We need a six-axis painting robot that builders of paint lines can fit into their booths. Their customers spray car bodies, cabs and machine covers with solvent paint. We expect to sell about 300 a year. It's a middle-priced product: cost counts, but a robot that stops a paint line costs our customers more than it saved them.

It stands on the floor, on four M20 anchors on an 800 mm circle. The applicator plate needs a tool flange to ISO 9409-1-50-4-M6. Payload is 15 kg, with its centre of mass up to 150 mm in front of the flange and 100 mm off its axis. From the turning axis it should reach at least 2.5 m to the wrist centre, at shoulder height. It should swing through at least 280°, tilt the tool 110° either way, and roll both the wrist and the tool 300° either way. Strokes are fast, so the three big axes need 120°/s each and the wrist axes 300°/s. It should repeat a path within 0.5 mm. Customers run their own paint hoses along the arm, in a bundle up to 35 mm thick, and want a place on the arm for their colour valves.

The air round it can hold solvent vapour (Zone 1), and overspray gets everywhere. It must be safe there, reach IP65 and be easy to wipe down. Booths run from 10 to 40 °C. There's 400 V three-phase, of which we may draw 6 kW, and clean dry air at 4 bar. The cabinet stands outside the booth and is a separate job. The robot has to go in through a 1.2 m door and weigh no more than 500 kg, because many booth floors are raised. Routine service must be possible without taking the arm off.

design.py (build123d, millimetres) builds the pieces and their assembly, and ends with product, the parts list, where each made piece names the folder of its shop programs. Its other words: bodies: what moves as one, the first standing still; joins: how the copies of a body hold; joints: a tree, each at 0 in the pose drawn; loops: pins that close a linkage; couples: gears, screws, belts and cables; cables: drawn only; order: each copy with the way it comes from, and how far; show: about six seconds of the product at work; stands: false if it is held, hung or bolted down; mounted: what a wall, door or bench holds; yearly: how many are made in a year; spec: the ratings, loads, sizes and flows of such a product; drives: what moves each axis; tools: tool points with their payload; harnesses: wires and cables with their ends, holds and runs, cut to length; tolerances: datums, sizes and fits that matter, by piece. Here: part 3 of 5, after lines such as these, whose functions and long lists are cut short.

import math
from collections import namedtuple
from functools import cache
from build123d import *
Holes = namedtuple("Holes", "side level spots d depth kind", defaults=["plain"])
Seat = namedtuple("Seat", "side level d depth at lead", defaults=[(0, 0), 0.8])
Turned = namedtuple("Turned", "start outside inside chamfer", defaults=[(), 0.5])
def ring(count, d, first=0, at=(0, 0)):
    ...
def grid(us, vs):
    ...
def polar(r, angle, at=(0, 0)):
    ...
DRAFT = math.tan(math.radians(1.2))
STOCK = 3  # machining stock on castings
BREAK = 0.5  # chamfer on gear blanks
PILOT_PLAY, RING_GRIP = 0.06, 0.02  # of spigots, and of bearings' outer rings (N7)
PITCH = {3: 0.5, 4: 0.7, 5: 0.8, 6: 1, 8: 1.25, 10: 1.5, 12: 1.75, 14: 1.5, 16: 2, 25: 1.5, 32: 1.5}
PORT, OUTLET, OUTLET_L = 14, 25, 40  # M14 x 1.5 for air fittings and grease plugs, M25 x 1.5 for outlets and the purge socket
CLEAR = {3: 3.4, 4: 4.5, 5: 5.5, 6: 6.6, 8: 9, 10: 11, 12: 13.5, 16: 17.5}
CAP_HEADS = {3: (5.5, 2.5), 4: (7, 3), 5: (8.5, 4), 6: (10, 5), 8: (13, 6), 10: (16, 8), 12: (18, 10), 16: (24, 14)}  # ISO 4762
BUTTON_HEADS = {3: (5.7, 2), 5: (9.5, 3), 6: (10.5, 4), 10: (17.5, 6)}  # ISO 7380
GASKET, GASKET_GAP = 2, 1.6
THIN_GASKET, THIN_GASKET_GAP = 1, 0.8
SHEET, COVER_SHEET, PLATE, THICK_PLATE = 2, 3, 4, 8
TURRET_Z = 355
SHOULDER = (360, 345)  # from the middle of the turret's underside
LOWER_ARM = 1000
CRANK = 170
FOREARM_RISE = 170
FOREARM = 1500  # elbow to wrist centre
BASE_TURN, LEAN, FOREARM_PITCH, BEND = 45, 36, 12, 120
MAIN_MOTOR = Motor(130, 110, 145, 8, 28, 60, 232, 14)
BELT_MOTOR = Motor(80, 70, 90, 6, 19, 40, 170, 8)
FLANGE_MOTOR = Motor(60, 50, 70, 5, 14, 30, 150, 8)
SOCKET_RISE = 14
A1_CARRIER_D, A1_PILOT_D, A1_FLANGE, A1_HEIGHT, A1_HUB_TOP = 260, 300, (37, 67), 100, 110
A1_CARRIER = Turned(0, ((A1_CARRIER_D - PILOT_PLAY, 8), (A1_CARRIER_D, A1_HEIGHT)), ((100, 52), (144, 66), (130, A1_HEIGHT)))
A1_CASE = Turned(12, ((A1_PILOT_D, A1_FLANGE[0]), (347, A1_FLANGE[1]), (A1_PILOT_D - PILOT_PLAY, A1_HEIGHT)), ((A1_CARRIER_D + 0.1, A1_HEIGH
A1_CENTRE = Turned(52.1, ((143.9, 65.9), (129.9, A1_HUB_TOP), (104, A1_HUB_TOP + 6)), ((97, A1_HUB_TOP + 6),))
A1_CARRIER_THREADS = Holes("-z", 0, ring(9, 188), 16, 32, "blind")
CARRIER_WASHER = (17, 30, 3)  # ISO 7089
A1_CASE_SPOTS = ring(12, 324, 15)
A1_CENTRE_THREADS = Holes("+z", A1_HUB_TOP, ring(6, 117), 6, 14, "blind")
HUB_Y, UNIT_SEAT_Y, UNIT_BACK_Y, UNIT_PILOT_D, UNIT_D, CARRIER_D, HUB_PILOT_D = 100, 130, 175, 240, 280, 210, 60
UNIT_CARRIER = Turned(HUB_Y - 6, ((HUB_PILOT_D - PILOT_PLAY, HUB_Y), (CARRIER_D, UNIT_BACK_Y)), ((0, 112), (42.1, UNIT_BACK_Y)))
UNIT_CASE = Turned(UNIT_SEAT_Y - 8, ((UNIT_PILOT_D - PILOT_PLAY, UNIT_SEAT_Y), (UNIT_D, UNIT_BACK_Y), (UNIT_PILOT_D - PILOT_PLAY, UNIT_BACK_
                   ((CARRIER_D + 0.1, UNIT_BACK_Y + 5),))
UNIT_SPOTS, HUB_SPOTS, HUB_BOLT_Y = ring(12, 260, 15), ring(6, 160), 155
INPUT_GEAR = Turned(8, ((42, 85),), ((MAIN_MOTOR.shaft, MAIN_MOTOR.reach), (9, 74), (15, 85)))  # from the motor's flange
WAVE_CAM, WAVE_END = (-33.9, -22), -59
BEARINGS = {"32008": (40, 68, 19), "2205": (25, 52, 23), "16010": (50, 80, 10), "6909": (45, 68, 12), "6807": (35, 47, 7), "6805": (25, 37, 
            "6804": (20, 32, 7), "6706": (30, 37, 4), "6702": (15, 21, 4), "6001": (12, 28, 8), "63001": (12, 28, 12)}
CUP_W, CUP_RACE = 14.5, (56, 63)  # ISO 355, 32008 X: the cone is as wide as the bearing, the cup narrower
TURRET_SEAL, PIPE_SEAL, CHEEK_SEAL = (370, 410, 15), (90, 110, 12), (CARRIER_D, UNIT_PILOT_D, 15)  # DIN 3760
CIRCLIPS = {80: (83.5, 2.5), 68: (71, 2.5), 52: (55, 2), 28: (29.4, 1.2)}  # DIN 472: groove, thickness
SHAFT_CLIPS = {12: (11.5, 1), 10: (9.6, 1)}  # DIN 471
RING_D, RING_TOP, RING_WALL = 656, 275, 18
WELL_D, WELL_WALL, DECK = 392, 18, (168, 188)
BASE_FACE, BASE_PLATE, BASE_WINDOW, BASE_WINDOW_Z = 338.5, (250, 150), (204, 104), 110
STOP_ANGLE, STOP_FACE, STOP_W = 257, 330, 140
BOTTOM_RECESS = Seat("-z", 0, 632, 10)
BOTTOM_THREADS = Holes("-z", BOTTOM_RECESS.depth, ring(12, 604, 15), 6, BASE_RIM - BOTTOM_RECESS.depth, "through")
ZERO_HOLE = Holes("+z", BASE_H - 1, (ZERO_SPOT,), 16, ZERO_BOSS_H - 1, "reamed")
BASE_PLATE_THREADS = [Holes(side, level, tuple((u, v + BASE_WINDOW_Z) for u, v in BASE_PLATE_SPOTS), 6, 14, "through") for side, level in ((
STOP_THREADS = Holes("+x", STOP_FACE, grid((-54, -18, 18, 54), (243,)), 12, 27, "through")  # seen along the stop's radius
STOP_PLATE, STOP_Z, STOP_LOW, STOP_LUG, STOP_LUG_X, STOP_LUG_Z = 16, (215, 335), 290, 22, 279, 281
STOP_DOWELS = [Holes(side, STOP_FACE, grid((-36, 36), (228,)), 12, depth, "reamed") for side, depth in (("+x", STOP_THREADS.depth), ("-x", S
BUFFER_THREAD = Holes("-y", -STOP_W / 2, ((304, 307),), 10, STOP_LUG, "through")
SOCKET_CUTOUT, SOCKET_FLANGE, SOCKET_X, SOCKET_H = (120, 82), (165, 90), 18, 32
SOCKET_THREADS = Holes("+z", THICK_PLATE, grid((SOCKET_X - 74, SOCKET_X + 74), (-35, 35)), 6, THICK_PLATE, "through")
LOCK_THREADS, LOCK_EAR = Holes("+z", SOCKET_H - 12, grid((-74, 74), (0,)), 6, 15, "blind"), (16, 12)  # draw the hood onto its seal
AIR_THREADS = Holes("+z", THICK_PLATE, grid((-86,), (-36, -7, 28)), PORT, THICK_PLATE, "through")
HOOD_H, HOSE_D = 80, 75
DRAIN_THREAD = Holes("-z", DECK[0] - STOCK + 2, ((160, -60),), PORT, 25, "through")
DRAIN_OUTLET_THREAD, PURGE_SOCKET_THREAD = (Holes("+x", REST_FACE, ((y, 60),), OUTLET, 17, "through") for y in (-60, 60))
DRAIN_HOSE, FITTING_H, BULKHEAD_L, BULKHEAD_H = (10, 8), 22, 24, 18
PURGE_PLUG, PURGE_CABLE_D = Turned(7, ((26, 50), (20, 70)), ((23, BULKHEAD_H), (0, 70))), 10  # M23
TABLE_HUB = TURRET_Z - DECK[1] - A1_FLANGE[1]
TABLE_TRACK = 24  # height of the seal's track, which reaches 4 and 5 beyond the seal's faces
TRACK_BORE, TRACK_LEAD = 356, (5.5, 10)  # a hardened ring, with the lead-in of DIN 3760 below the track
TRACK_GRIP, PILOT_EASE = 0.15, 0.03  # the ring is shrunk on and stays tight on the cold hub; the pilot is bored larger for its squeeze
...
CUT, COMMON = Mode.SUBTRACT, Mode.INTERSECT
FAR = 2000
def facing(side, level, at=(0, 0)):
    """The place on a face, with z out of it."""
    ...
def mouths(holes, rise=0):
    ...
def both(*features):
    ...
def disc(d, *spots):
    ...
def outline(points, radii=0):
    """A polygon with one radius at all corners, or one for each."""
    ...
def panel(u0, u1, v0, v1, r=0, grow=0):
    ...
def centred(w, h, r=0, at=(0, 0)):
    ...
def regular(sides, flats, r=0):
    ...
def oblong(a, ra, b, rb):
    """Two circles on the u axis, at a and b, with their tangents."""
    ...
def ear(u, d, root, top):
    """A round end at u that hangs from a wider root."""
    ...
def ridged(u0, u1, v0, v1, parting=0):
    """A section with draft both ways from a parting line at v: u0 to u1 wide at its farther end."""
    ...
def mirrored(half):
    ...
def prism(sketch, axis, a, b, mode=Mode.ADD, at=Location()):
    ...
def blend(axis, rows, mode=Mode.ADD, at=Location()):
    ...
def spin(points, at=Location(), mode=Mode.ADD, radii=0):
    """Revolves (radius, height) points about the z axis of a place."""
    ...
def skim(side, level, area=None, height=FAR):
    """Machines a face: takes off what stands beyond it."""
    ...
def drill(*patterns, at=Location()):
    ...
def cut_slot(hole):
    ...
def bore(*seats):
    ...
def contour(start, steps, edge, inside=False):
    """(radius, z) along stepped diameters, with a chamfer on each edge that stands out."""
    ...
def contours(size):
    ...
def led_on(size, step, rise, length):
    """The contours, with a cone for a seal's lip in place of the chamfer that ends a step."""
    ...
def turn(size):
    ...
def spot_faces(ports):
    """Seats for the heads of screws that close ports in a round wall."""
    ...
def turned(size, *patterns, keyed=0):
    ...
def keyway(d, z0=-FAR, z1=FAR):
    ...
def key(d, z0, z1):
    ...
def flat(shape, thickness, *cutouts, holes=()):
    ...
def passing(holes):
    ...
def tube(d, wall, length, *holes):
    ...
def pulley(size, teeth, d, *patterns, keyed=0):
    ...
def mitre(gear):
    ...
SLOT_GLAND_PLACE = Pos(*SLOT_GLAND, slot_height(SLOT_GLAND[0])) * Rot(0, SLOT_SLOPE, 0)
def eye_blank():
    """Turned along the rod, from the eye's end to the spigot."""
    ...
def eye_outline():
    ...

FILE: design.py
def make_rod_eye():
    groove, clip = CIRCLIPS[round(EYE_SEATS[0].d)]
    with BuildPart() as part:
        turn(eye_blank())
        prism(eye_outline(), "y", -FAR, FAR, COMMON)
        for side, s in (("-y", -1), ("+y", 1)):
            skim(side, s * EYE_W / 2, panel(-FAR, FAR, -FAR, EYE_FLAT))
        bore(*EYE_SEATS)
        prism(disc(groove), "y", -EYE_SEATS[1].level - clip - 0.1, -EYE_SEATS[1].level, CUT)
    return part.part


# ======== Elbow and forearm

@cache
def elbow_outside():
    floor, roof = ELBOW_OUTSIDE[0][1], ELBOW_OUTSIDE[-1][1]
    with BuildPart() as part:
        radii = (0, 5, 5, 0, 0, 0, 0, ELBOW_EDGE)
        prism(outline(mirrored(ELBOW_OUTSIDE), radii + radii[::-1]), "x", -FAR, FAR)
        prism(ridged(ELBOW_X[0] - 2, ELBOW_X[1] + 2, floor - 1, roof + 1, ELBOW_PARTING), "y", -FAR, FAR, COMMON)
        blend("z", [(z, panel(*VALVE_PAD[:2], 0, VALVE_PAD_Y + STOCK, 4, -abs(z - ELBOW_PARTING) * DRAFT)) for z in (VALVE_PAD[2], ELBOW_PARTING, VALVE_PAD[3])])
        add(elbow_ears(0, EAR_D, EAR_ROOT, EAR_Y, EAR_ROOT))
        add(elbow_ears(-CRANK, LUG_D, LUG_ROOT, LUG_Y, LUG_ROOT[1:], LUG_FILLET))
    return part.part


def elbow_ears(x, d, root, sides, toes, r=0):
    """A pair of ears, blended into the floor at these toes, and with a fillet r along their flanks."""
    floor, low = ELBOW_OUTSIDE[0][1], -d / 2 - 1
    top, swell = floor + 2, (floor - low) * DRAFT
    inner, outer = sides[0] - swell, sides[1] + swell
    section = [(sides[0], low), (sides[1], low), (outer, floor), *grid((outer + r + 1,), (floor, top)), *grid((inner - r - 1,), (top, floor)), (inner, floor)]
    with BuildSketch() as flank:
        add(ear(x, d, root, floor))
        add(panel(min(root[0], toes[0] - TOE_BLEND), root[1] + TOE_BLEND, floor, top))
        fillet([flank.vertices().sort_by_distance((toe, floor, 0))[0] for toe in toes], TOE_BLEND)
    with BuildPart() as part:
        for s in (-1, 1):
            prism(outline([(s * y, z) for y, z in section], (0, 0, r, 0, 0, 0, 0, r)), "x", -FAR, FAR)
        prism(flank.sketch, "y", -FAR, FAR, COMMON)
    return part.part


@cache
def elbow_room():
    rear, front = ELBOW_X[0] + ELBOW_ENDS[0], ELBOW_X[1] - ELBOW_ENDS[1]
    lug, half = sum(LUG_Y) / 2, FLOOR_RIB / 2
    with BuildPart() as bays:
        for y in ((-TROUGH_HALF, -lug - half), (half - lug, lug - half), (lug + half, TROUGH_HALF)):
            prism(panel(CROSS_RIB_X[0] + half, CROSS_RIB_X[1] - half, *y, 12), "z", ELBOW_FLOOR, ELBOW_LEDGE)
        prism(panel(CROSS_RIB_X[1] + half, front, -TROUGH_HALF, TROUGH_HALF, (12, 0, 0, 12)), "z", ELBOW_FLOOR, ELBOW_LEDGE)
        fillet(bays.edges().group_by(Axis.Z)[0], 6)
    with BuildPart() as part:
        prism(outline(mirrored(ELBOW_INSIDE), (4, 10, 10, 4)), "x", rear, front)
        add(bays.part)
        prism(panel(*ELBOW_WINDOW, 15), "x", ELBOW_X[0] - 10, rear)
        prism(panel(*MOTOR_WINDOW, 12), "x", front, ELBOW_X[1] + 10)
    return part.part


ELBOW_GLAND_PLACE = Pos(*ELBOW_GLAND, ELBOW_FLOOR)


def gauge_flat():
    return panel(*GAUGE_FLAT, 6.5)


def make_elbow_housing():
    with BuildPart() as part:
        add(elbow_outside())
        add(elbow_room(), mode=CUT)
        skim("-x", ELBOW_X[0])
        skim("+x", ELBOW_X[1])
        skim("+y", VALVE_PAD_Y)
        skim("+y", -EAR_INNER_FACE, panel(*EAR_ROOT, -EAR_D, EAR_INNER_TOP), 10)
        skim("+y", -LUG_INNER_FACE, panel(*LUG_ROOT, -LUG_D, EAR_INNER_TOP), 2 * LUG_INNER_FACE)
        skim("-y", -GAUGE_FLAT_Y, gauge_flat(), 3)
        bore(*both(*PIVOT_FACES, EAR_SEAT, LUG_SEAT))
        drill(ELBOW_COVER_THREADS, CASE_THREADS, ELBOW_DOWEL, ELBOW_PLUG_FACE, ELBOW_PLUG_THREAD, ELBOW_EARTH_THREAD, VALVE_THREADS, ELBOW_GUIDE_THREAD)
        drill(GLAND_THREAD, at=ELBOW_GLAND_PLACE)
        cut_slot(ELBOW_DOWEL_SLOT)
    return part.part


def pin_threads(size, spots, d):
    return [Holes(side, level, spots, d, 2.5 * d, "blind") for side, level in (("-z", size.start), ("+z", size.outside[-1][1]))]


def cap_holes(size, spots, d):
    return Holes("+z", size.outside[-1][1], spots, CLEAR[d], size.outside[-1][1] - size.inside[0][1])


def make_elbow_pin():
    return turned(ELBOW_PIN, *pin_threads(ELBOW_PIN, ELBOW_CAP_SPOTS, 8))


def make_elbow_cap():
    return turned(ELBOW_CAP, cap_holes(ELBOW_CAP, ELBOW_CAP_SPOTS, 8))


def make_far_cap():
    return turned(FAR_CAP, cap_holes(FAR_CAP, ELBOW_CAP_SPOTS, 8))


def make_elbow_ring():
    return turned(ELBOW_RING)

def make_elbow_spacer():
    return turned(ELBOW_SPACER)


def make_rod_pin():
    return turned(ROD_PIN, *pin_threads(ROD_PIN, ROD_CAP_SPOTS, 5))


def make_rod_cap():
    return turned(ROD_CAP, cap_holes(ROD_CAP, ROD_CAP_SPOTS, 5))


def make_rod_guide_ring():
    return turned(ROD_GUIDE)


def elbow_cover_blank():
    return flat(panel(*ELBOW_COVER, ELBOW_EDGE - 2), THICK_PLATE, passing(ELBOW_COVER_THREADS))


def make_elbow_cover():
    with BuildPart() as part:
        add(elbow_cover_blank())
        drill(*FITTING_THREADS)
    return part.part


def make_elbow_gasket():
    return flat(panel(*ELBOW_COVER, ELBOW_EDGE - 2), GASKET, passing(ELBOW_COVER_THREADS), panel(*ELBOW_WINDOW, 15))


def case_outline(grow=0):
    low, high = (r + grow for r in CASE_CORNERS)
    return panel(*CASE_OUTLINE, (low, low, high, high), grow)


@cache
def case_outside():
    rear, floor, front = CASE_X[0] - STOCK, CASE_X[0] + CASE_FLOOR, CASE_X[1] + STOCK
    with BuildPart() as part:
        blend("x", [(rear, case_outline((front - rear) * DRAFT)), (front, case_outline())])
        blend("x", [(floor, case_outline(-CASE_WALL - 2)), (front, case_outline(-CASE_WALL))], CUT)
        fillet([e for e in part.edges().filter_by(Plane.YZ) if abs(e.center().X - floor) < 0.01], 4)
        for at in CASE_SPOTS + CASE_DOWEL_SPOTS + KEEPER_HOLES.spots:
            blend("x", [(floor - 1, disc(CASE_COLUMN_D + 4, at)), (front, disc(CASE_COLUMN_D, at))])
    return part.part


def lid_window(at=(0, 0)):
    return centred(*LID_WINDOW, 12, at)


def make_belt_case():
    with BuildPart() as part:
        add(case_outside())
        skim("-x", CASE_X[0])
        skim("+x", CASE_X[1])
        skim("+z", LID_Z)
        skim("+z", LID_Z - CASE_WALL - 3, lid_window(LID_AT))
        bore(*PULLEY_WINDOWS, FLANGE_MOTOR_SEAT)
        drill(LID_THREADS, THROTTLE_THREAD, RETURN_HOLES)
        drill(CASE_HOLES, *CASE_DOWELS, KEEPER_HOLES, KEEPER_FACES, SLIDE_THREADS, FLANGE_MOTOR_THREADS, CASE_PLUG_FACES, CASE_PLUG_THREADS)
    return part.part


def make_belt_lid():
    return flat(centred(*LID, 8), PLATE, disc(CLEAR[5], *LID_SPOTS))


def make_lid_gasket():
    return flat(centred(*LID, 8), THIN_GASKET, disc(CLEAR[5], *LID_SPOTS), lid_window())


def slide_blank():
    half, (inner, low) = BELT_MOTOR.flange / 2, SLIDE_EAR
    with BuildSketch() as slots:
        with Locations(*SLIDE_SPOTS):
            SlotCenterToCenter(SLIDE_TRAVEL, CLEAR[8], rotation=BELT_ANGLES[1])
    shape = outline([(-half, -half), (inner, -half), (inner, low), (half, low), (half, half), (-half, half)], (8, 4, 8, 8, 8, 8))
    return flat(shape, SLIDE_T, disc(BELT_MOTOR.pilot + 0.3), slots.sketch)


def make_motor_slide():
    with BuildPart() as part:
        add(slide_blank())
        drill(SLIDE_MOTOR_THREADS)
    return part.part


def lantern_outline():
    return centred(FLANGE_MOTOR.flange, FLANGE_MOTOR.flange, 5)


def make_motor_lantern():
    with BuildPart() as part:
        prism(lantern_outline(), "z", 0, LANTERN)
        turn(Turned(0, ((LANTERN_SPIGOT.d, LANTERN_SPIGOT.level),)))
        bore(*LANTERN_SEATS)
        drill(LANTERN_HOLES)
    return part.part


def weld_edge(butt, s):
    """(radius, level) from the spigot over the root's step and up the bevel; s leads away from the tube."""
    return [(BACKING_D / 2, butt), (ROOT_D / 2, butt), (ROOT_D / 2, butt + s * ROOT_GAP), (TUBE_D / 2, butt + s * (ROOT_GAP + BEVEL_L))]


@cache
def cone_outside():
    wide, neck = (d / 2 for d in CONE_D)
    with BuildPart() as part:
        blend("x", [(CASE_X[1] - STOCK, case_outline()), (CONE_FLANGE_X, case_outline(-1))])
        fillet(part.edges().group_by(Axis.X)[-1], 2)
        stub, end = TUBE_D / 2 + 2, TUBE_X[0] + BACKING_L + STOCK
        points = [(0, CONE_FLANGE_X), (wide, CONE_FLANGE_X), (neck + 1, CONE_X), (neck, CONE_END + STOCK), (stub + 1, CONE_END + STOCK), (stub, end), (0, end)]
        spin(points, facing("+x", 0), radii=(0, 0, 60, 0, 2, 0, 0))
        fillet([e for e in part.edges().filter_by(GeomType.CIRCLE) if abs(e.radius - wide) < 0.01], 6)
    return part.part


@cache
def cone_room():
    web, boss, neck, end = CASE_X[1] + CONE_WEB, GAP_X[1] + 4, FOREARM_BORE / 2, TUBE_X[0] + BACKING_L + 10
    mouth, throat, step = CONE_SEATS[0].d / 2 - STOCK, GAP_SEAT_D / 2 - STOCK, SUPPORT_END - STOCK
    points = [(0, CASE_X[1] - 10), (mouth, CASE_X[1] - 10), (mouth, step), (throat, step), (throat, boss), (throat + 12, boss), (mouth + 12, GAP_X[0]), (mouth + 15, web),
              (CONE_D[0] / 2 - CONE_WALL + 4, web), (neck, CONE_END), (neck, end), (0, end)]
    with BuildPart() as part:
        spin(points, facing("+x", 0), radii=(0, 0, 3, 0, 0, 4, 10, 6, 5, 0, 0, 0))
    return part.part


def make_forearm_cone():
    groove, clip = CIRCLIPS[round(CONE_SEATS[0].d)]
    with BuildPart() as part:
        add(cone_outside())
        add(cone_room(), mode=CUT)
        skim("-x", CASE_X[1])
        skim("+x", TUBE_X[0] + BACKING_L)
        spin([(TUBE_D, CONE_END), (TUBE_D / 2, CONE_END), *weld_edge(TUBE_X[0], -1)[::-1], (BACKING_D / 2, FAR), (TUBE_D, FAR)], facing("+x", 0), CUT)
        bore(*CONE_SEATS)
        prism(disc(groove), "x", SUPPORT_X[0] - clip - 0.1, SUPPORT_X[0], CUT)
        drill(CONE_HOLES, CONE_FACES, CONE_DOWEL, KEEPER_THREADS, CONE_GUIDE_THREAD)
        cut_slot(CONE_DOWEL_SLOT)
    return part.part


def make_forearm_tube():
    return tube(TUBE_D, TUBE_WALL, TUBE_X[1] - TUBE_X[0])


def flange_contours():
    (outside, inside), butt = contours(FOREARM_FLANGE), TUBE_X[1] - WRIST_JOINT_X
    return [*contour(FOREARM_FLANGE.start, ((BACKING_D, butt),), BREAK)[:2], *weld_edge(butt, 1), *outside[2:]], inside


def make_forearm_flange():
    outside, inside = flange_contours()
    with BuildPart() as part:
        spin(outside + inside[::-1])
        drill(WRIST_THREADS, WRIST_DOWEL, FLANGE_GUIDE_THREAD, FOREARM_VENT, FOREARM_VENT_FACE)
    return part.part


def make_forearm_seal():
    return turned(FOREARM_SEAL)


def make_support_spacer():
    return turned(SUPPORT_SPACER)


def make_support_sleeve():
    return turned(SUPPORT_SLEEVE)


def make_middle_spacer():
    return turned(MIDDLE_SPACER)


def make_long_pulley():
    return pulley(LONG_PULLEY, CASE_TEETH, CASE_PULLEY_D, LONG_PULLEY_THREAD, keyed=BELT_MOTOR.shaft)


def make_short_pulley():
    return pulley(SHORT_PULLEY, CASE_TEETH, CASE_PULLEY_D, SHORT_PULLEY_THREAD, keyed=BELT_MOTOR.shaft)


def make_outer_pulley():
    return pulley(OUTER_PULLEY, CASE_TEETH, CASE_PULLEY_D)


def make_middle_pulley():
    return pulley(MIDDLE_PULLEY, CASE_TEETH, CASE_PULLEY_D)


def key_outline(size, middle):
    with BuildSketch() as sketch:
        with Locations((0, middle)):
            SlotOverall(*size, rotation=90)
    return sketch.sketch


def coupling_key():
    return key_outline(COUPLING_KEY, COUPLING.start / 2)


def make_coupling():
    with BuildPart() as part:
        turn(COUPLING)
        skim("+x", COUPLING_KEYSEAT, coupling_key())
    return part.part


def drive_tube(which):
    d, start, end = SHAFTS[which]
    return flat(disc(d - SHAFT_SKIM), end - start, disc(d - 2 * SHAFT_WALL))


def make_outer_shaft():
    return drive_tube("outer")


def make_middle_shaft():
    return drive_tube("middle")


def make_inner_shaft():
    return drive_tube("inner")


def steady_ring(which):
    name, around = STEADIES[which]
    _, d, width = BEARINGS[name]
    return flat(disc(SHAFTS[around][0] - 2 * SHAFT_WALL + STEADY_SQUEEZE), width, disc(d - STEADY_SQUEEZE))


def make_inner_steady_ring():
    return steady_ring("inner")


def make_middle_steady_ring():
    return steady_ring("middle")


def hex_socket(size, flats):
    with BuildPart() as part:
        turn(size)
        prism(regular(6, flats + HEX_PLAY), "z", -FAR, FAR, CUT)
    return part.part


def make_outer_socket():
    return hex_socket(OUTER_SOCKET, OUTER_HEX)


def make_middle_socket():
    return hex_socket(MIDDLE_SOCKET, MIDDLE_HEX)


def make_inner_socket():
    return hex_socket(INNER_SOCKET, INNER_HEX)


# ======== Wrist

def make_wrist_adapter():
    return turned(ADAPTER, *ADAPTER_HOLES, ADAPTER_ZERO)


def make_roll_flange():
    return turned(ROLL_FLANGE, *ROLL_FLANGE_HOLES)


def fork_outline():
    return oblong(APEX_X, FORK_R[0], 0, FORK_R[1])


def drafted(sketch, axis, a, b, reach):
    """A prism along x or y whose two faces have draft from a parting at z = 0."""
    with BuildPart() as part:
        prism(sketch, axis, -FAR, FAR)
        prism(ridged(min(a, b), max(a, b), -reach - 1, reach + 1), "x" if axis == "y" else "y", -FAR, FAR, COMMON)
    return part.part


@cache
def wrist_outside():
    with BuildPart() as part:
        prism(disc(NECK_D, (APEX_X, 0)), "y", -FORK_Y[1], FORK_Y[1])
        prism(disc(NECK_D - 2), "x", HOUSING_X, APEX_X)
        add(drafted(disc(HOUSING_FLANGE_D), "x", HOUSING_X - 2, HOUSING_X + HOUSING_FLANGE + 2, HOUSING_FLANGE_D / 2))
        for s in (-1, 1):
            add(drafted(fork_outline(), "y", s * (FORK_Y[0] + 1), s * (FORK_Y[1] + 2), FORK_R[1]))
            add(drafted(disc(FORK_BOSS_D), "y", s * FORK_BOSS_Y, s * FORK_Y[1], FORK_BOSS_D / 2))
    return part.part


@cache
def wrist_room():
    with BuildPart() as part:
        prism(disc(CROSS_D - 2 * STOCK, (APEX_X, 0)), "y", -FORK_Y[1] - 10, FORK_Y[1] + 10)
        prism(disc(CHAMBER_D - 2 * STOCK), "x", HOUSING_X - 10, APEX_X - STOCK)
    return part.part


def make_wrist_housing():
    with BuildPart() as part:
        add(wrist_outside())
        add(wrist_room(), mode=CUT)
        for side, level in (("-x", HOUSING_X), ("-y", -FORK_Y[1]), ("+y", FORK_Y[1])):
            skim(side, level)
        for side, s in (("-z", -1), ("+z", 1)):
            skim(side, s * HOUSING_LAND_Z, panel(*HOUSING_LAND))
        bore(CHAMBER_SEAT, *both(CROSS_SEAT), *BEND_SEATS, TRUNNION_SEAT)
        drill(HOUSING_HOLES, BEND_THREADS, SLEEVE_THREADS, *IDLER_THREADS, *both(CARTRIDGE_THREADS, BELT_COVER_THREADS))
        drill(*HOUSING_ZEROS, HOUSING_PORTS, spot_faces(HOUSING_PORTS))
    return part.part


def cover_room():
    return oblong(APEX_X, COVER_ROOM_R[0], 0, COVER_ROOM_R[1])


def make_belt_cover():
    with BuildPart() as part:
        prism(fork_outline(), "z", 0, COVER_BRIM)
        prism(oblong(APEX_X, COVER_HUMP_R, 0, COVER_HUMP_R), "z", COVER_BRIM, COVER_H)
        fillet(part.edges().group_by(Axis.Z)[-1], COVER_EDGE)
        prism(cover_room(), "z", 0, COVER_ROOM, CUT)
        prism(oblong(APEX_X, COVER_BELT_R, 0, COVER_BELT_R), "z", 0, COVER_BELT_ROOM, CUT)
        prism(passing(BELT_COVER_THREADS), "z", 0, COVER_BRIM, CUT)
    return part.part


def make_belt_cover_gasket():
    return flat(fork_outline(), THIN_GASKET, cover_room(), passing(BELT_COVER_THREADS))


@cache
def tilt_outside():
    with BuildPart() as part:
        add(drafted(disc(TILT_D), "y", -TILT_HALF - 2, TILT_HALF + 2, TILT_D / 2))
        prism(disc(TILT_NECK_D), "x", 0, TILT_FLANGE_X[1])
        add(drafted(disc(TILT_FLANGE_D + 4), "x", TILT_FLANGE_X[0], TILT_FLANGE_X[1] + 2, TILT_FLANGE_D / 2 + 2))
    return part.part


def make_tilting_body():
    with BuildPart() as part:
        add(tilt_outside())
        skim("+x", TILT_FLANGE_X[1])
        spin(grid((TILT_FLANGE_D / 2,), (FAR, TILT_FLANGE_X[0] - 2)) + grid((TILT_FLANGE_D,), (TILT_FLANGE_X[0] - 2, FAR)), facing("+x", 0), CUT)
        for side, s in (("-y", -1), ("+y", 1)):
            skim(side, s * TILT_HALF, disc(TILT_D + 2))
        bore(*TILT_SEATS)
        drill(*TILT_HOLES, TILT_FLUTES, *TILT_ZEROS, TILT_PORTS, spot_faces(TILT_PORTS))
    return part.part


def bearing_carrier(outside, inside, name, clip_z, *holes):
    groove, clip = CIRCLIPS[BEARINGS[name][1]]
    with BuildPart() as part:
        spin(outside + inside[::-1])
        prism(disc(groove), "z", clip_z, clip_z + clip + 0.1, CUT)
        drill(*holes)
    return part.part


def make_cartridge():
    return bearing_carrier(*contours(CARTRIDGE), "6001", CROSS_CLIP_Z, CARTRIDGE_HOLES)


def trunnion_contours():
    return led_on(TRUNNION, 2, *TRUNNION_LEAD)


def make_trunnion():
    return bearing_carrier(*trunnion_contours(), "6001", CROSS_CLIP_Z, TRUNNION_HOLES)


def make_trunnion_sleeve():
    return bearing_carrier(*contours(TRUNNION_SLEEVE), "6909", SLEEVE_CLIP_Y, *SLEEVE_HOLES)


def make_bearing_spacer():
    return turned(BEARING_SPACER)


def make_pulley_spacer():
    return turned(PULLEY_SPACER)


def pulley_key():
    return key_outline(PULLEY_KEY, (PULLEY_Y + PULLEY_OUT) / 2)


def clip_groove(d, z):
    groove, clip = SHAFT_CLIPS[d]
    spin([(groove / 2, z), (groove, z), (groove, z + clip + 0.1), (groove / 2, z + clip + 0.1)], mode=CUT)


def cross_shaft(size):
    with BuildPart() as part:
        turn(size)
        clip_groove(12, PULLEY_OUT)
        skim("+x", KEYSEAT_FLOOR, pulley_key())
    return part.part


def make_bend_cross_shaft():
    return cross_shaft(BEND_CROSS_SHAFT)


def make_roll_cross_shaft():
    return cross_shaft(ROLL_CROSS_SHAFT)


def hex_end(flats, end, length=HEX_L):
    with BuildSketch() as waste:
        Circle(flats)
        add(regular(6, flats), mode=CUT)
    prism(waste.sketch, "z", end - length, end, CUT)


def make_idler_post():
    with BuildPart() as part:
        turn(IDLER_POST)
        hex_end(IDLER_HEX, IDLER_POST.start + IDLER_HEX_H, IDLER_HEX_H)
        drill(IDLER_HOLE)
    return part.part


def make_hollow_shaft():
    with BuildPart() as part:
        turn(HOLLOW_SHAFT)
        hex_end(MIDDLE_HEX, HOLLOW_SHAFT.outside[-1][1])
    return part.part


def make_core_shaft():
    with BuildPart() as part:
        turn(CORE_SHAFT)
        clip_groove(10, CORE_CLIP_Z)
        hex_end(INNER_HEX, CORE_SHAFT.outside[-1][1], CORE_HEX_L)
    return part.part


def make_roll_hub():
    with BuildPart() as part:
        turn(ROLL_HUB)
        hex_end(OUTER_HEX, ROLL_HUB.outside[0][1])
        drill(ROLL_HUB_HOLES)
    return part.part


def make_gear_stub():
    return turned(GEAR_STUB)


def make_large_mitre_gear():
    return mitre(LARGE_MITRE)


def make_small_mitre_gear():
    return mitre(SMALL_MITRE)


def make_wrist_pulley():
    return pulley(WRIST_PULLEY, WRIST_TEETH, WRIST_PULLEY_D, keyed=WRIST_PULLEY.inside[0][0])


def make_bend_pulley():
    return pulley(BEND_PULLEY, WRIST_TEETH, WRIST_PULLEY_D, BEND_PULLEY_HOLES)


def make_nose_cap():
    return turned(NOSE_CAP, NOSE_HOLES)


def make_tool_flange():
    return turned(TOOL_FLANGE, *TOOL_FLANGE_HOLES)


# ======== Bought parts

def make_cap_screw(d, length):
    head, socket = CAP_HEADS[d]
    with BuildPart() as part:
        turn(Turned(-length, ((d, 0), (head, d))))
        prism(regular(6, socket), "z", 0.45 * d, d, CUT)
    return part.part


def make_button_screw(d, length):
    head, socket = BUTTON_HEADS[d]
    r, h = head / 2, 0.55 * d
    with BuildPart() as part:
        spin([(0, -length), (d / 2 - 0.4, -length), (d / 2, 0.4 - length), (d / 2, 0), (r, 0), (r, 0.2 * h), (0.8 * r, 0.65 * h), (0.48 * r, h), (0, h)])
        prism(regular(6, socket), "z", 0.3 * h, h, CUT)
    return part.part


def make_set_screw(d, length):
    with BuildPart() as part:
        turn(Turned(-length, ((d, 0),)))
        prism(regular(6, d / 2), "z", -3, 0, CUT)
    return part.part


def make_dowel(d, length):
    return turned(Turned(0, ((d, length),)))


def raceway(r, width):
    return [(r, 0.35 * width), (r - 0.06 * width, width / 2), (r, 0.65 * width)]


# Bearings are drawn as two rings without their balls or rollers
def make_inner_ring(name):
    d, outside, width = BEARINGS[name]
    race = (d + 0.32 * (outside - d)) / 2
    with BuildPart() as part:
        spin([(d / 2, width), (d / 2, 0), (race, 0), *raceway(race, width), (race, width)])
    return part.part


def make_outer_ring(name):
    d, outside, width = BEARINGS[name]
    race, land = (d + 0.32 * (outside - d)) / 2 + 0.03, (outside - 0.32 * (outside - d)) / 2
    with BuildPart() as part:
        spin([(race, 0.3), (land, 0.3), (land, 0), (outside / 2, 0), (outside / 2, width), (land, width), (land, width - 0.3), (race, width - 0.3), *raceway(race, width)[::-1]])
    return part.part


def make_taper_cone():
    d, outside, width = BEARINGS["32008"]
    small, large = (race / 2 for race in CUP_RACE)
    with BuildPart() as part:
        spin([(d / 2, width), (d / 2, 0), (small - 3, 0), (small - 3, 1), (small, 1), (large, CUP_W), (large - 1, width - 2), (small - 1, width)])
    return part.part


def make_taper_cup():
    small, large = (race / 2 + 0.02 for race in CUP_RACE)
    with BuildPart() as part:
        spin([(small, 1), (small, 0), (BEARINGS["32008"][1] / 2, 0), (BEARINGS["32008"][1] / 2, CUP_W), (large, CUP_W)])
    return part.part

def make_seal_track():
    r, inner, (rise, lead) = TURRET_SEAL[0] / 2, (TRACK_BORE - TRACK_GRIP) / 2, TRACK_LEAD
    with BuildPart() as part:
        spin([(inner, -lead), (r - rise, -lead), (r, 0), (r, TABLE_TRACK), (inner, TABLE_TRACK)])
    return part.part


def make_lip_seal(d, outside, width):
    r, rim, t = d / 2, outside / 2 + 0.1, width / 5
    with BuildPart() as part:
        spin([(r + 0.6, 0), (rim, 0), (rim, width), (rim - t, width), (rim - t, t), (r + t + 0.4, t), (r + t, width - t), (r + 0.4, width - t), (r - 0.1, width - 2 * t)])
    return part.part


def make_circlip(d):
    groove, thickness = CIRCLIPS[d]
    return flat(disc(groove), thickness, disc(0.86 * d), panel(0, d, -0.08 * d, 0.08 * d))


def rotor_steps(m, play=0):
    """Encoder disc, brake disc, magnet drum and shaft."""
    shares = ((0.4, -0.88), (0, -0.76), (0.6, -0.72), (0, -0.58), (0.5, -0.18))
    steps = [((m.flange * share or m.shaft) + 2 * play, round(m.length * to) + (play if share else -play)) for share, to in shares]
    return Turned(round(-0.9 * m.length) - play, (*steps, (m.shaft + 2 * play, m.reach)))


def motor_sockets(m):
    """The mouths of the power and the encoder socket."""
    if m is MAIN_MOTOR:
        return [facing("+x", m.flange / 2 + SOCKET_RISE, (0, round(-share * m.length))) for share in (0.45, 0.7)]
    return [facing("-z", -m.length - SOCKET_RISE, (u, 0)) for u in (-12, 14)]


def make_stator(m):
    cap, cavity = round(-0.82 * m.length), rotor_steps(m, 0.05)
    with BuildPart() as part:
        prism(centred(m.flange, m.flange, m.flange / 10), "z", -m.lip, 0)
        prism(regular(8, m.flange - 2, 4), "z", cap, -m.lip)
        turn(Turned(-m.length, ((0.85 * m.flange, cap),)))
        turn(Turned(-1, ((m.pilot - PILOT_PLAY, 3),)))
        for mouth, d in zip(motor_sockets(m), (20, 14)):
            prism(disc(d), "z", -SOCKET_RISE - 2, 0, at=mouth)
        for (d, to), start in zip(cavity.outside, (cavity.start, *(z for _, z in cavity.outside))):
            prism(disc(d), "z", start, to, CUT)
        drill(Holes("+z", 0, ring(4, m.circle, 45), CLEAR[m.screw], m.lip))
    return part.part


SHAFT_THREAD = Holes("+z", MAIN_MOTOR.reach, ((0, 0),), 8, 20, "blind")


def make_rotor(m):
    with BuildPart() as part:
        turn(rotor_steps(m))
        key(m.shaft, 12, m.reach - 1)
        if m is MAIN_MOTOR:
            drill(SHAFT_THREAD)
    return part.part


def make_input_gear():
    with BuildPart() as part:
        turn(INPUT_GEAR)
        keyway(MAIN_MOTOR.shaft, 0, MAIN_MOTOR.reach)
    return part.part


def make_a1_carrier():
    return turned(A1_CARRIER, A1_CARRIER_THREADS)


def make_a1_centre_gear():
    return turned(A1_CENTRE, A1_CENTRE_THREADS)


def make_a1_case():
    return turned(A1_CASE, Holes("+z", A1_FLANGE[1], A1_CASE_SPOTS, CLEAR[12], A1_FLANGE[1] - A1_FLANGE[0]))


def make_shoulder_case():
    return turned(UNIT_CASE, Holes("+z", UNIT_BACK_Y, UNIT_SPOTS, CLEAR[12], UNIT_BACK_Y - UNIT_SEAT_Y))


def make_shoulder_carrier():
    return turned(UNIT_CARRIER, Holes("+z", UNIT_BACK_Y, HUB_SPOTS, CLEAR[16], UNIT_BACK_Y - HUB_Y), Holes("+z", UNIT_BACK_Y, HUB_SPOTS, 26, UNIT_BACK_Y - HUB_BOLT_Y))


def make_wave_case(w):
    rear, front = w.case
    return turned(Turned(rear, ((w.d - PILOT_PLAY, front),), ((w.input + 0.1, WAVE_CAM[0] - 0.1), (w.out + 0.1, front))), Holes("+z", front, w.spots, CLEAR[4], front - rear))


def make_wave_output(w):
    return turned(Turned(WAVE_CAM[0], ((w.out, 0),), ((w.cam + 0.1, WAVE_CAM[1] + 0.1), (w.input + 0.1, 0))), w.threads)


def make_wave_generator(w):
    return turned(Turned(WAVE_END, ((w.input, WAVE_CAM[0]), (w.cam, WAVE_CAM[1]), (w.input, -4)), ((w.bore, -4),)), w.end_threads)


# The belts are drawn without their teeth
def make_motor_belt():
    r = CASE_PULLEY_D / 2
    return flat(oblong(0, r + BELT_BACK, CASE_CENTRES, r + BELT_BACK), BELT_W, oblong(0, r, CASE_CENTRES, r))


def idled_loop(grow):
    """Round both wrist pulleys and under the idler, that far outside the pulleys' rims."""
    r, idler = WRIST_PULLEY_D / 2 + grow, BEARINGS["63001"][1] / 2 + BELT_BACK - grow
    rear, front = (math.degrees(math.asin((r + idler) / math.hypot(u, IDLER_AT[1])) - math.atan2(IDLER_AT[1], u)) for u in (IDLER_AT[0], WRIST_CENTRES - IDLER_AT[0]))
    with BuildSketch() as sketch:
        with BuildLine():
            arcs = [ThreePointArc(*(polar(radius, a, at) for a in angles)) for at, radius, angles in (
                ((WRIST_CENTRES, 0), r, (-90, 0, 90 + front)), (IDLER_AT, idler, (front - 90, -90, -90 - rear)), ((0, 0), r, (90 - rear, 180, 270)))]
            for before, after in zip(arcs, arcs[1:] + arcs[:1]):
                Line(before @ 1, after @ 0)
        make_face()
    return sketch.sketch


def make_wrist_belt():
    return flat(idled_loop(BELT_BACK), BELT_W, idled_loop(0))


def make_washer(d, outside, thickness):
    return flat(disc(outside), thickness, disc(d))


def make_key(shape, floor, height):
    with BuildPart() as part:
        prism(shape, "x", floor, floor + height)
    return part.part


def jaws(count, first):
    """Sectors of 45 degrees, from close to the coupling's axis out to its rim."""
    with BuildSketch() as sketch:
        for angle in range(first, 360, 360 // count):
            add(outline([polar(r, angle + a) for r, a in ((1, -22.5), (JAW_D, -22.5), (JAW_D, 22.5), (1, 22.5))]))
        Circle(JAW_D / 2, mode=COMMON)
    return sketch.sketch


def make_jaw_hub():
    with BuildPart() as part:
        prism(disc(JAW_D), "z", 0, JAW_HUB)
        prism(jaws(2, 45), "z", JAW_HUB, JAW_HUB + (JAW_GAP + SPIDER_W) / 2)
        prism(disc(FLANGE_MOTOR.shaft), "z", 0, FAR, CUT)
        keyway(FLANGE_MOTOR.shaft)
        prism(panel(-JAW_D, 0, JAW_THREAD.level, -JAW_THREAD.level), "z", 0, JAW_HUB, CUT)
        skim("+y", 0, passing(JAW_THREAD))
        skim("+y", JAW_SCREW_SEAT, disc(6, *JAW_THREAD.spots))
        drill(JAW_THREAD)
    return part.part


def make_jaw_spider():
    with BuildPart() as part:
        prism(jaws(4, 0), "z", 0, SPIDER_W)
        prism(disc(FLANGE_MOTOR.shaft), "z", 0, SPIDER_W)
        prism(disc(JAW_BORE), "z", 0, SPIDER_W, CUT)
    return part.part


def make_shaft_circlip(d):
    groove, thickness = SHAFT_CLIPS[d]
    return flat(disc(groove + 5), thickness, disc(groove), panel(-groove, 0, -0.8, 0.8))


def make_stud_part(thread, length, d, height, hollow=0, flats=0):
    """A round body on a threaded stud, with a hexagon at its foot if it has flats."""
    with BuildPart() as part:
        spin([(0, -length), (thread / 2, -length), (thread / 2, 0), (d / 2, 0), (d / 2, height), (0, height)], radii=(0, 0, 0, 0, d / 8, 0))
        if flats:
            prism(regular(6, flats), "z", 0, 6)
        if hollow:
            prism(disc(hollow), "z", -length, height, CUT)
    return part.part


def make_purge_outlet(d, height, flats=0):
    """The air enters by the windows in the stud, lifts the valve and its flow switch, and leaves through the head."""
    with BuildPart() as part:
        add(make_stud_part(OUTLET, OUTLET_L, d, height, flats=flats))
        drill(Holes("+z", height, ((0, 0),), 18, height + OUTLET_L - 6), Holes("+x", OUTLET / 2, ((0, 14 - OUTLET_L),), 15, OUTLET))
    return part.part


def make_air_block(*ports):
    """A cube on a stud, with push-in ports in these sides."""
    with BuildPart() as part:
        prism(centred(AIR_BLOCK, AIR_BLOCK, 3), "z", 0, AIR_BLOCK)
        prism(disc(6), "z", -8, 0)
        for side in ports:
            prism(disc(4), "z", -AIR_BLOCK / 2 - 3, 0, CUT, air_port(side))
    return part.part


def air_port(side):
    return Pos(0, 0, AIR_BLOCK / 2) * facing(side, 0) * Pos(0, 0, AIR_BLOCK / 2)


def make_hose_guide():
    middle = (0, GUIDE_D / 2 + 11)
    with BuildPart() as part:
        turn(Turned(-10, ((8, 0), (13, 8))))
        prism(disc(GUIDE_D + 12, middle), "x", -5, 5)
        bore(*(Seat(side, level, GUIDE_D, 5, middle, 2) for side, level in (("-x", -5), ("+x", 5))))
    return part.part


def make_earth_grommet():
    return turned(Turned(-5, ((EARTH_OUTLET.d + 1, 0), (13, 2)), ((4.2, 2),)))


def make_screw_plug(d, head):
    with BuildPart() as part:
        turn(Turned(-12, ((d, 0), (head, 3))))
        prism(regular(6, 6), "z", -4, 3, CUT)
    return part.part


def make_drain_outlet():
    with BuildPart() as part:
        add(make_stud_part(OUTLET, BULKHEAD_L, 27, BULKHEAD_H, DRAIN_HOSE[1], 30))
        drill(Holes("+z", BULKHEAD_H, ((0, 0),), PORT, 14))
    return part.part


def make_purge_plug():
    return turned(PURGE_PLUG)


def make_link_nut():
    return flat(regular(6, 19), 3, disc(16))


def make_backup_battery():
    with BuildPart() as part:
        prism(centred(PACK[0] + 2 * PACK_EAR[0], PACK[1], 6), "z", 0, PACK_EAR[1])
        prism(centred(*PACK[:2], 4), "z", 0, PACK[2])
        prism(disc(CLEAR[PACK_THREADS.d], *PACK_SPOTS), "z", 0, PACK_EAR[1], CUT)
    return part.part


def make_stop_block():
    return flat(centred(*BLOCK[:2], 3), BLOCK[2], disc(CLEAR[8]), holes=[Holes("+z", BLOCK[2], ((0, 0),), 14, BLOCK[2] - BLOCK_FOOT)])


def make_cable_gland(*hose_end):
    with BuildPart() as part:
        add(make_stud_part(GLAND_THREAD.d, 10, 37, 26, BUNDLE_D, 38))
        prism(disc(FLEX_D), "z", *hose_end, CUT)
    return part.part


def make_conduit_gland():
    return turned(CONDUIT_END)


def make_bush(size):
    return turned(size)


def make_star_knob():
    with BuildPart() as part:
        spin([(0, -16), (4, -16), (4, 0), (9, 0), (9, 8), (20, 12), (20, 22), (0, 22)], radii=(0, 0, 0, 0, 0, 0, 3, 0))
        prism(disc(10, *ring(7, 44)), "z", 0, 22, CUT)
    return part.part


def make_standoff():
    with BuildPart() as part:
        prism(regular(6, 5.5), "z", 0, STANDOFF)
        prism(disc(3), "z", -5, 0)
        prism(disc(3), "z", STANDOFF - 7, STANDOFF, CUT)
    return part.part


def make_earth_lock_washer():
    d, outside, thickness = LOCK_WASHER
    return flat(disc(outside), thickness, disc(d), disc(1.2, *ring(12, outside)))


def make_grommet():
    return turned(Turned(-BRACKET_T - 8, ((GROMMET_D + 3, -BRACKET_T), (GROMMET_D + 0.2, 0), (GROMMET_D + 10, 8)), ((TRUNK_D, 8),)))


def make_cable_clamp():
    d = GROMMET_D + 9
    with BuildPart() as part:
        turn(Turned(0.5, ((d + 1.2, 7.5),), ((d, 7.5),), 0))
        prism(panel(d / 2 + 0.2, d / 2 + 5, -3, 3), "z", 0.5, 7.5)
    return part.part


def make_top_plug():
    return turned(Turned(-10, ((TOP_SEATS[2].d + 1.6, 0), (80, 4)), ((54, 0), (0, 4))))


def make_base_socket():
    with BuildPart() as part:
        prism(centred(*SOCKET_FLANGE, 6), "z", 0, 5)
        prism(centred(SOCKET_CUTOUT[0] - 1, SOCKET_CUTOUT[1] - 1, 5), "z", -12, SOCKET_H)
        prism(centred(SOCKET_FLANGE[0], LOCK_EAR[0], 6), "z", 5, LOCK_THREADS.level)
        prism(disc(CLEAR[6], *[(u - SOCKET_X, v) for u, v in SOCKET_THREADS.spots]), "z", 0, 5, CUT)
        drill(LOCK_THREADS)
    return part.part


def make_plug_hood():
    w, h = SOCKET_CUTOUT
    with BuildPart() as part:
        blend("z", [(SOCKET_H - 12, centred(w + 10, h + 8, 8)), (SOCKET_H + 30, centred(w + 10, h + 8, 8)), (HOOD_H, centred(w - 20, h + 8, 20))])
        prism(disc(HOSE_D + 10), "z", HOOD_H, HOOD_H + 15)
        prism(centred(SOCKET_FLANGE[0], LOCK_EAR[0], 6), "z", LOCK_THREADS.level, LOCK_THREADS.level + LOCK_EAR[1])
        prism(centred(w - 1, h - 1, 5), "z", 0, SOCKET_H, CUT)
        prism(passing(LOCK_THREADS), "z", 0, SOCKET_H, CUT)
    return part.part


def make_applicator_mount():
    return turned(Turned(-5, ((31.45, 0), (MOUNT_D, MOUNT_H))), Holes("+z", MOUNT_H, TOOL_THREADS.spots, CLEAR[6], MOUNT_H), Holes("+z", MOUNT_H, TOOL_THREADS.spots, 11, 8))


def make_applicator():
    with BuildPart() as part:
        turn(Turned(2, ((MOUNT_D + 14, 26), (MOUNT_D + 4, APPLICATOR_NECK + 10))))
        spin(APPLICATOR, Pos(0, 0, APPLICATOR_NECK) * Rot(-APPLICATOR_ANGLE, 0, 0), radii=(0, 10, 15, 40, 40, 0, 0, 0, 0))
        prism(disc(MOUNT_D), "z", 0, MOUNT_H, CUT)
    return part.part


# ======== Where the links stand

BASE, STOP = Rot(0, 0, BASE_TURN), Rot(0, 0, STOP_ANGLE)
A1_UNIT, TURRET = Pos(0, 0, DECK[1]), Pos(0, 0, TURRET_Z)
AXLE = TURRET * Pos(SHOULDER[0], 0, SHOULDER[1])
ARM, CRANK_ARM = AXLE * Rot(0, -90 - LEAN, 0), AXLE * Rot(0, -FOREARM_PITCH, 0)
ROD = Pos((CRANK_ARM * Pos(-CRANK, 0, 0)).position) * Rot(0, -90 - LEAN, 0)
ELBOW = Pos((ARM * Pos(LOWER_ARM, 0, 0)).position) * Rot(0, -FOREARM_PITCH, 0)
TAIL, FORE = ELBOW * Pos(-CRANK, 0, 0), ELBOW * Pos(0, 0, FOREARM_RISE)
WRIST_JOINT, WRIST = FORE * facing("+x", WRIST_JOINT_X), FORE * Pos(FOREARM, 0, 0)
APEX, TILT = WRIST * Pos(APEX_X, 0, 0), WRIST * Rot(0, BEND, 0)
A4_UNIT, A5_UNIT, A6_UNIT = WRIST * facing("+x", ROLL_X), WRIST * facing("-y", BEND_Y), TILT * facing("+x", A6_X)
TOOL = A6_UNIT * Pos(0, 0, TOOL_FLANGE_H)
SERVICE_FACE, CONNECTOR_FACE = (BASE * facing(h.side, h.level, (0, BASE_WINDOW_Z)) * Rot(0, 0, 180) for h in BASE_PLATE_THREADS)
CONNECTOR_PLATE = CONNECTOR_FACE * Pos(0, 0, GASKET_GAP)
SOCKET = CONNECTOR_PLATE * Pos(SOCKET_X, 0, THICK_PLATE)
DRAIN_OUTLET, PURGE_SOCKET = (BASE * mouths(threads)[0] for threads in (DRAIN_OUTLET_THREAD, PURGE_SOCKET_THREAD))
HANGER = BASE * Pos(0, 0, HANGER_THREADS.level)
BOARD_PLACE = TURRET * facing("+y", MAST_THREADS.level + STANDOFF, (0, BOARD_Z)) * Rot(0, 0, 180)
ELBOW_COVER_PLACE = ELBOW * facing("+x", ELBOW_X[0] - GASKET_GAP - THICK_PLATE)
FLIP = Rot(180, 0, 0)


def outward(frame, y):
    """The near and the far place at a distance from the middle plane, each with z away from it."""
    return [frame * facing("-y", -y), frame * facing("+y", y)]


def lifted(places, z):
    return [at * Pos(0, 0, z) for at in places]


def over(frames, patterns, rise=0):
    """The places of the screws in hole patterns, their heads that far above the mouths."""
    frames, patterns = (v if isinstance(v, list) else [v] for v in (frames, patterns))
    return [frame * at for frame in frames for holes in patterns for at in mouths(holes, rise)]


MOTOR_PLATES = outward(AXLE, UNIT_BACK_Y)
MAIN_MOTORS = [TURRET * facing("-z", 0, A1_MOTOR_AT) * Rot(0, 0, 90), *(at * Pos(0, 0, MOTOR_PLATE) * Rot(0, 0, s * MOTOR_TURN) * FLIP for at, s in zip(MOTOR_PLATES, (1, -1)))]
WRIST_MOTORS = [FORE * facing("+x", CASE_X[0] - (SLIDE_T if m is BELT_MOTOR else LANTERN), at) for m, at in CASE_MOTORS]
FORE_AXIS = FORE * facing("+x", 0)
PINION_PLACE = MAIN_MOTORS[0]
MOTOR_PULLEYS = [FORE * facing("-x", x + PULLEY_W, at) for x, at in ((A4_BELT_X, A4_MOTOR_AT), (A5_BELT_X, A5_MOTOR_AT))]
EYES = [ROD * Rot(0, 90, 0), ROD * Pos(LOWER_ARM, 0, 0) * Rot(0, -90, 0)]
CROSS = [APEX * facing("+y", 0), APEX * facing("-y", 0), TILT * facing("-y", 0)]
CROSS_BODIES, CROSS_HOUSINGS = ["bend cross shaft", "roll cross shaft", "tilt cross shaft"], ["wrist", "wrist", "tilt"]
INPUTS = APEX * facing("-x", 0)
IDLERS, IDLER_BODIES = [at * Pos(*IDLER_AT) for at in CROSS[:2]], ["bend idler", "roll idler"]
AIR_PORTS = over(CONNECTOR_PLATE, AIR_THREADS)
CLAMPS = [ARM * Pos(x, 0, 0) for x, _ in CLAMP_THREADS.spots]
CONDUIT_ENDS = [ARM * facing(side, x, CONDUIT_AT) for side, x in zip(("-x", "+x"), CONDUIT_X)]
GLANDS = [TURRET * SLOT_GLAND_PLACE, ELBOW * ELBOW_GLAND_PLACE]
GROMMETS = [HANGER * facing("-z", -HANGER_DROP), TURRET * Pos(0, 0, MAST_H)]
FITTINGS = [at * FLIP for at in over(ELBOW_COVER_PLACE, FITTING_THREADS, -THICK_PLATE)]


# ======== Parts list

PIECES, PLACES, BODIES = {}, {}, {"base": []}
# The foundry solution-treats the aluminium castings and ages them to T6 before they are machined; 42CrMo4 is used as sold, at about 30 HRC.
# Ball bearings are sealed or shielded, and greased for life. Black screws are of class 12.9.
A356, AL, AL_SHEET, STAINLESS = "aluminium A356", "aluminium 6061-T6", "aluminium 5052-H32", "stainless steel 304"
ALLOY, GEAR_STEEL, MILD, NBR = "alloy steel 42CrMo4", "case-hardening steel 16MnCr5", "structural steel S355", "rubber NBR"
SPONGE = "foam"  # closed-cell NBR
SILVER, GREY, DARK, WHITE, RUBBER, BLACK = "#bdbdb9 paint", "#7d7b74 paint", "#59646b paint", "white paint", "black rubber", "black plastic"


def enter(name, body, places, **facts):
    PIECES[name], PLACES[name] = facts, places if isinstance(places, list) else [places]
    for k, copy in enumerate(copies(name)):
        BODIES.setdefault(body if isinstance(body, str) else body[k * len(body) // len(PLACES[name])], []).append(copy)


def copies(name):
    return [f"{name}-{k + 1}" for k in range(len(PLACES[name]))]


def made(name, body, places, material, finish):
    enter(name, body, places, folder=name.lower().replace(" ", "_"), material=material, finish=finish)


def bought(name, body, places, sold_as, finish="steel", **facts):
    enter(name, body, places, bought=sold_as, finish=finish, **facts)


def screws(name, body, places, sold_as, finish="blackened steel"):
    bought(name, body, places, sold_as, finish)


def make_screw(name):
    standard, size = PIECES[name]["bought"].split(" M")
    return {"ISO4762": make_cap_screw, "ISO7380": make_button_screw, "ISO4026": make_set_screw}[standard](*map(int, size.split("x")))


def bearing(name, sold_as, inner, outer, places, grams=0, inner_share=0.4):
    for part, body, share in (("inner", inner, inner_share), ("outer", outer, 1 - inner_share)):
        bought(f"{name} {part}", body, places, sold_as, **({"material": "steel", "grams": round(grams * share)} if grams else {}))


def seal(name, size, body, places):
    bought(name, body, places, "radial shaft seal DIN 3760 {}x{}x{} FKM".format(*size), RUBBER, material="rubber FKM")


def shim(name, size, body, places):
    bought(name, body, places, "shim ring DIN 988 {}x{}x{}".format(*size), material="spring steel")


def tapped(holes):
    return [{"male": False, "d": holes.d, "pitch": PITCH[holes.d], "from": tuple(a.position), "to": tuple(b.position)} for a, b in zip(mouths(holes), mouths(holes, -holes.depth))]


def thread(male, d, z0, z1, pitch=0):
    return {"male": male, "d": d, "pitch": pitch or PITCH[d], "from": (0, 0, z0), "to": (0, 0, z1)}


made("Base", "base", BASE, A356, SILVER)
made("Bottom plate", "base", BASE * Pos(0, 0, BOTTOM_RECESS.depth - GASKET_GAP - PLATE), AL_SHEET, "aluminium")
made("Bottom gasket", "base", BASE * Pos(0, 0, BOTTOM_RECESS.depth - GASKET), NBR, RUBBER)
screws("Bottom screw", "base", over(BASE, BOTTOM_THREADS, GASKET_GAP + PLATE), "ISO7380 M6x16", "stainless steel")
made("Service plate", "base", SERVICE_FACE * Pos(0, 0, GASKET_GAP), AL_SHEET, DARK)
made("Connector plate", "base", CONNECTOR_PLATE, AL_SHEET, DARK)
made("Plate gasket", "base", [SERVICE_FACE, CONNECTOR_FACE], NBR, RUBBER)
screws("Service plate screw", "base", over(BASE, BASE_PLATE_THREADS[0], GASKET_GAP + PLATE), "ISO7380 M6x16", "stainless steel")
screws("Connector plate screw", "base", over(BASE, BASE_PLATE_THREADS[1], GASKET_GAP + THICK_PLATE), "ISO7380 M6x20", "stainless steel")
CONNECTOR = "screw-locked pressure-tight heavy-duty connector set size 48 B with first-mating earth, insert of 46 contacts 16 A 500 V and insert of 64 contacts 10 A 250 V"
bought("Base socket", "base", SOCKET, CONNECTOR, GREY, material="aluminium", grams=750, threads=tapped(LOCK_THREADS))
screws("Socket screw", "base", over(CONNECTOR_PLATE, SOCKET_THREADS, 5), "ISO4762 M6x12", "stainless steel")
bought("Plug hood", "base", SOCKET, CONNECTOR, GREY, material="aluminium", grams=900)
screws("Locking screw", "base", over(SOCKET, LOCK_THREADS, LOCK_EAR[1]), "ISO4762 M6x25", "stainless steel")
bought("Air inlet", "base", AIR_PORTS[0], "bulkhead push-in fitting M14x1.5 for 6 mm hose", "nickel", material="brass", grams=30, threads=[thread(True, PORT, 0, -16)])
bought("Base throttle", "base", AIR_PORTS[1], "push-in nozzle M14x1.5 for 6 mm hose, 2 mm bore", "nickel", material="brass", grams=30, threads=[thread(True, PORT, 0, -16)])
PURGE_CONNECTOR = "pressure-tight metal M23 connector set of 12 contacts for intrinsically safe circuits, bulkhead thread M25x1.5"
bought("Purge socket", "base", PURGE_SOCKET, PURGE_CONNECTOR, "nickel", material="brass", grams=60, threads=[thread(True, OUTLET, 0, -BULKHEAD_L), thread(True, 23, BULKHEAD_H, 7, 1)])
bought("Purge plug", "base", PURGE_SOCKET, PURGE_CONNECTOR, "nickel", material="brass", grams=90, threads=[thread(False, 23, 7, BULKHEAD_H, 1)])
GREASE_PLUG = "screw plug DIN 908 M14x1.5 with sealing ring"
bought("Drain fitting", "base", over(BASE, DRAIN_THREAD), "push-in fitting M14x1.5 for 10 mm hose", "nickel", material="brass", grams=30, threads=[thread(True, PORT, 0, -12)])
bought("Drain outlet", "base", DRAIN_OUTLET, "bulkhead push-in fitting M25x1.5 for 10 mm hose, with a port M14x1.5", "nickel", material="brass", grams=120,
       threads=[thread(True, OUTLET, 0, -BULKHEAD_L), thread(False, PORT, BULKHEAD_H, BULKHEAD_H - 14)])
bought("Drain plug", "base", DRAIN_OUTLET * Pos(0, 0, BULKHEAD_H), GREASE_PLUG, "zinc steel", material="steel", grams=16, threads=[thread(True, PORT, 0, -12)])
made("Stop bracket", "base", STOP, MILD, "zinc steel")
bought("Stop dowel", "base", over(STOP, STOP_DOWELS[0], -14.5), "ISO2338 12x30")
screws("Stop bracket screw", "base", over(STOP, STOP_THREADS, STOP_PLATE), "ISO4762 M12x40")
bought("Stop buffer", "base", [STOP * facing("-y", -STOP_W / 2, BUFFER_THREAD.spots[0]), STOP * facing("+y", STOP_LUG - STOP_W / 2, BUFFER_THREAD.spots[0])],
       "polyurethane buffer 50x40, 95 Shore A, with stud M10x10", RUBBER, material="rubber PU", grams=120, threads=[thread(True, 10, 0, -10)])
made("Zero post", "base", over(BASE, ZERO_HOLE), STAINLESS, "stainless steel")
made("Cable pipe", "base", A1_UNIT, STAINLESS, "stainless steel")
made("Cable hanger", "base", HANGER, STAINLESS, "stainless steel")
screws("Bracket screw", ["base", "turret"], over(BASE, HANGER_THREADS, BRACKET_T) + over(TURRET, TABLE_BRACKET_THREADS, BRACKET_T), "ISO4762 M6x12")
EARTH_BODIES = ["base", "base", "turret", "turret", "turret", "lower arm", "forearm"]
bought("Earth lock washer", EARTH_BODIES, over(BASE, EARTH_THREADS) + over(TURRET, TURRET_EARTH_THREADS) + over(ARM, ARM_EARTH_THREAD) + over(ELBOW, ELBOW_EARTH_THREAD),
       "serrated lock washer DIN 6798 A 6.4", material="spring steel", grams=0.3)
screws("Earth screw", EARTH_BODIES, lifted(PLACES["Earth lock washer"], LOCK_WASHER[2]), "ISO7380 M6x10", "stainless steel")
bought("Cable grommet", ["base", "turret"], GROMMETS, "split strain-relief grommet for a 36 mm hole", RUBBER, material="rubber", grams=25)
bought("Cable clamp", ["base", "turret"], GROMMETS, "stepless ear clamp 48, band 7x0.6", "stainless steel", material="stainless steel", grams=6)
seal("Turret seal", TURRET_SEAL, "base", Pos(0, 0, RING_TOP) * FLIP)

A1_REDUCER = "hollow cycloidal reducer size RV-200C, 34.86:1, 1960 N m"
bought("A1 reducer carrier", "base", A1_UNIT, A1_REDUCER, material="steel", grams=31000, threads=tapped(A1_CARRIER_THREADS))
bought("A1 reducer case", "turret", A1_UNIT, A1_REDUCER, "blackened steel", material="steel", grams=16000)
bought("A1 centre gear", "A1 wheel", A1_UNIT, A1_REDUCER, material="steel", grams=2200, threads=tapped(A1_CENTRE_THREADS))
bought("A1 carrier washer", "base", over(A1_UNIT, A1_CARRIER_THREADS, DECK[1] - DECK[0]), "ISO7089 M16")
screws("A1 carrier screw", "base", lifted(PLACES["A1 carrier washer"], CARRIER_WASHER[2]), "ISO4762 M16x50")
screws("A1 case screw", "turret", over(TURRET, TABLE_CASE_THREADS, A1_FLANGE[1] - A1_FLANGE[0]), "ISO4762 M12x50")
made("Turret wheel", "A1 wheel", A1_UNIT * Pos(0, 0, A1_HUB_TOP), GEAR_STEEL, "steel")
screws("Wheel screw", "A1 wheel", over(A1_UNIT, A1_CENTRE_THREADS, WHEEL.outside[0][1]), "ISO4762 M6x35")
made("Turret pinion", "A1 rotor", PINION_PLACE, GEAR_STEEL, "steel")
screws("Pinion set screw", "A1 rotor", over(PINION_PLACE, PINION_THREAD, 1), "ISO4026 M6x8")
made("Turntable", "turret", TURRET, A356, SILVER)
bought("Seal track", "turret", TURRET * Pos(0, 0, -TABLE_HUB), "hardened and plunge-ground wear sleeve for shaft seals 356x370x34", material="steel", grams=1880)
seal("Pipe seal", PIPE_SEAL, "turret", TURRET * FLIP)
MAIN_SERVO = "AC servo motor 3 kW 400 V 7 A, 9.5 N m at 3000 rpm, 4000 rpm at most, with FKM shaft seal, 24 V brake, winding sensor and absolute encoder"
MAIN_ROTORS = ["A1 rotor", "A2 rotor", "A3 rotor"]
bought("Main motor stator", "turret", MAIN_MOTORS, MAIN_SERVO, "black paint", material="steel", grams=9500)
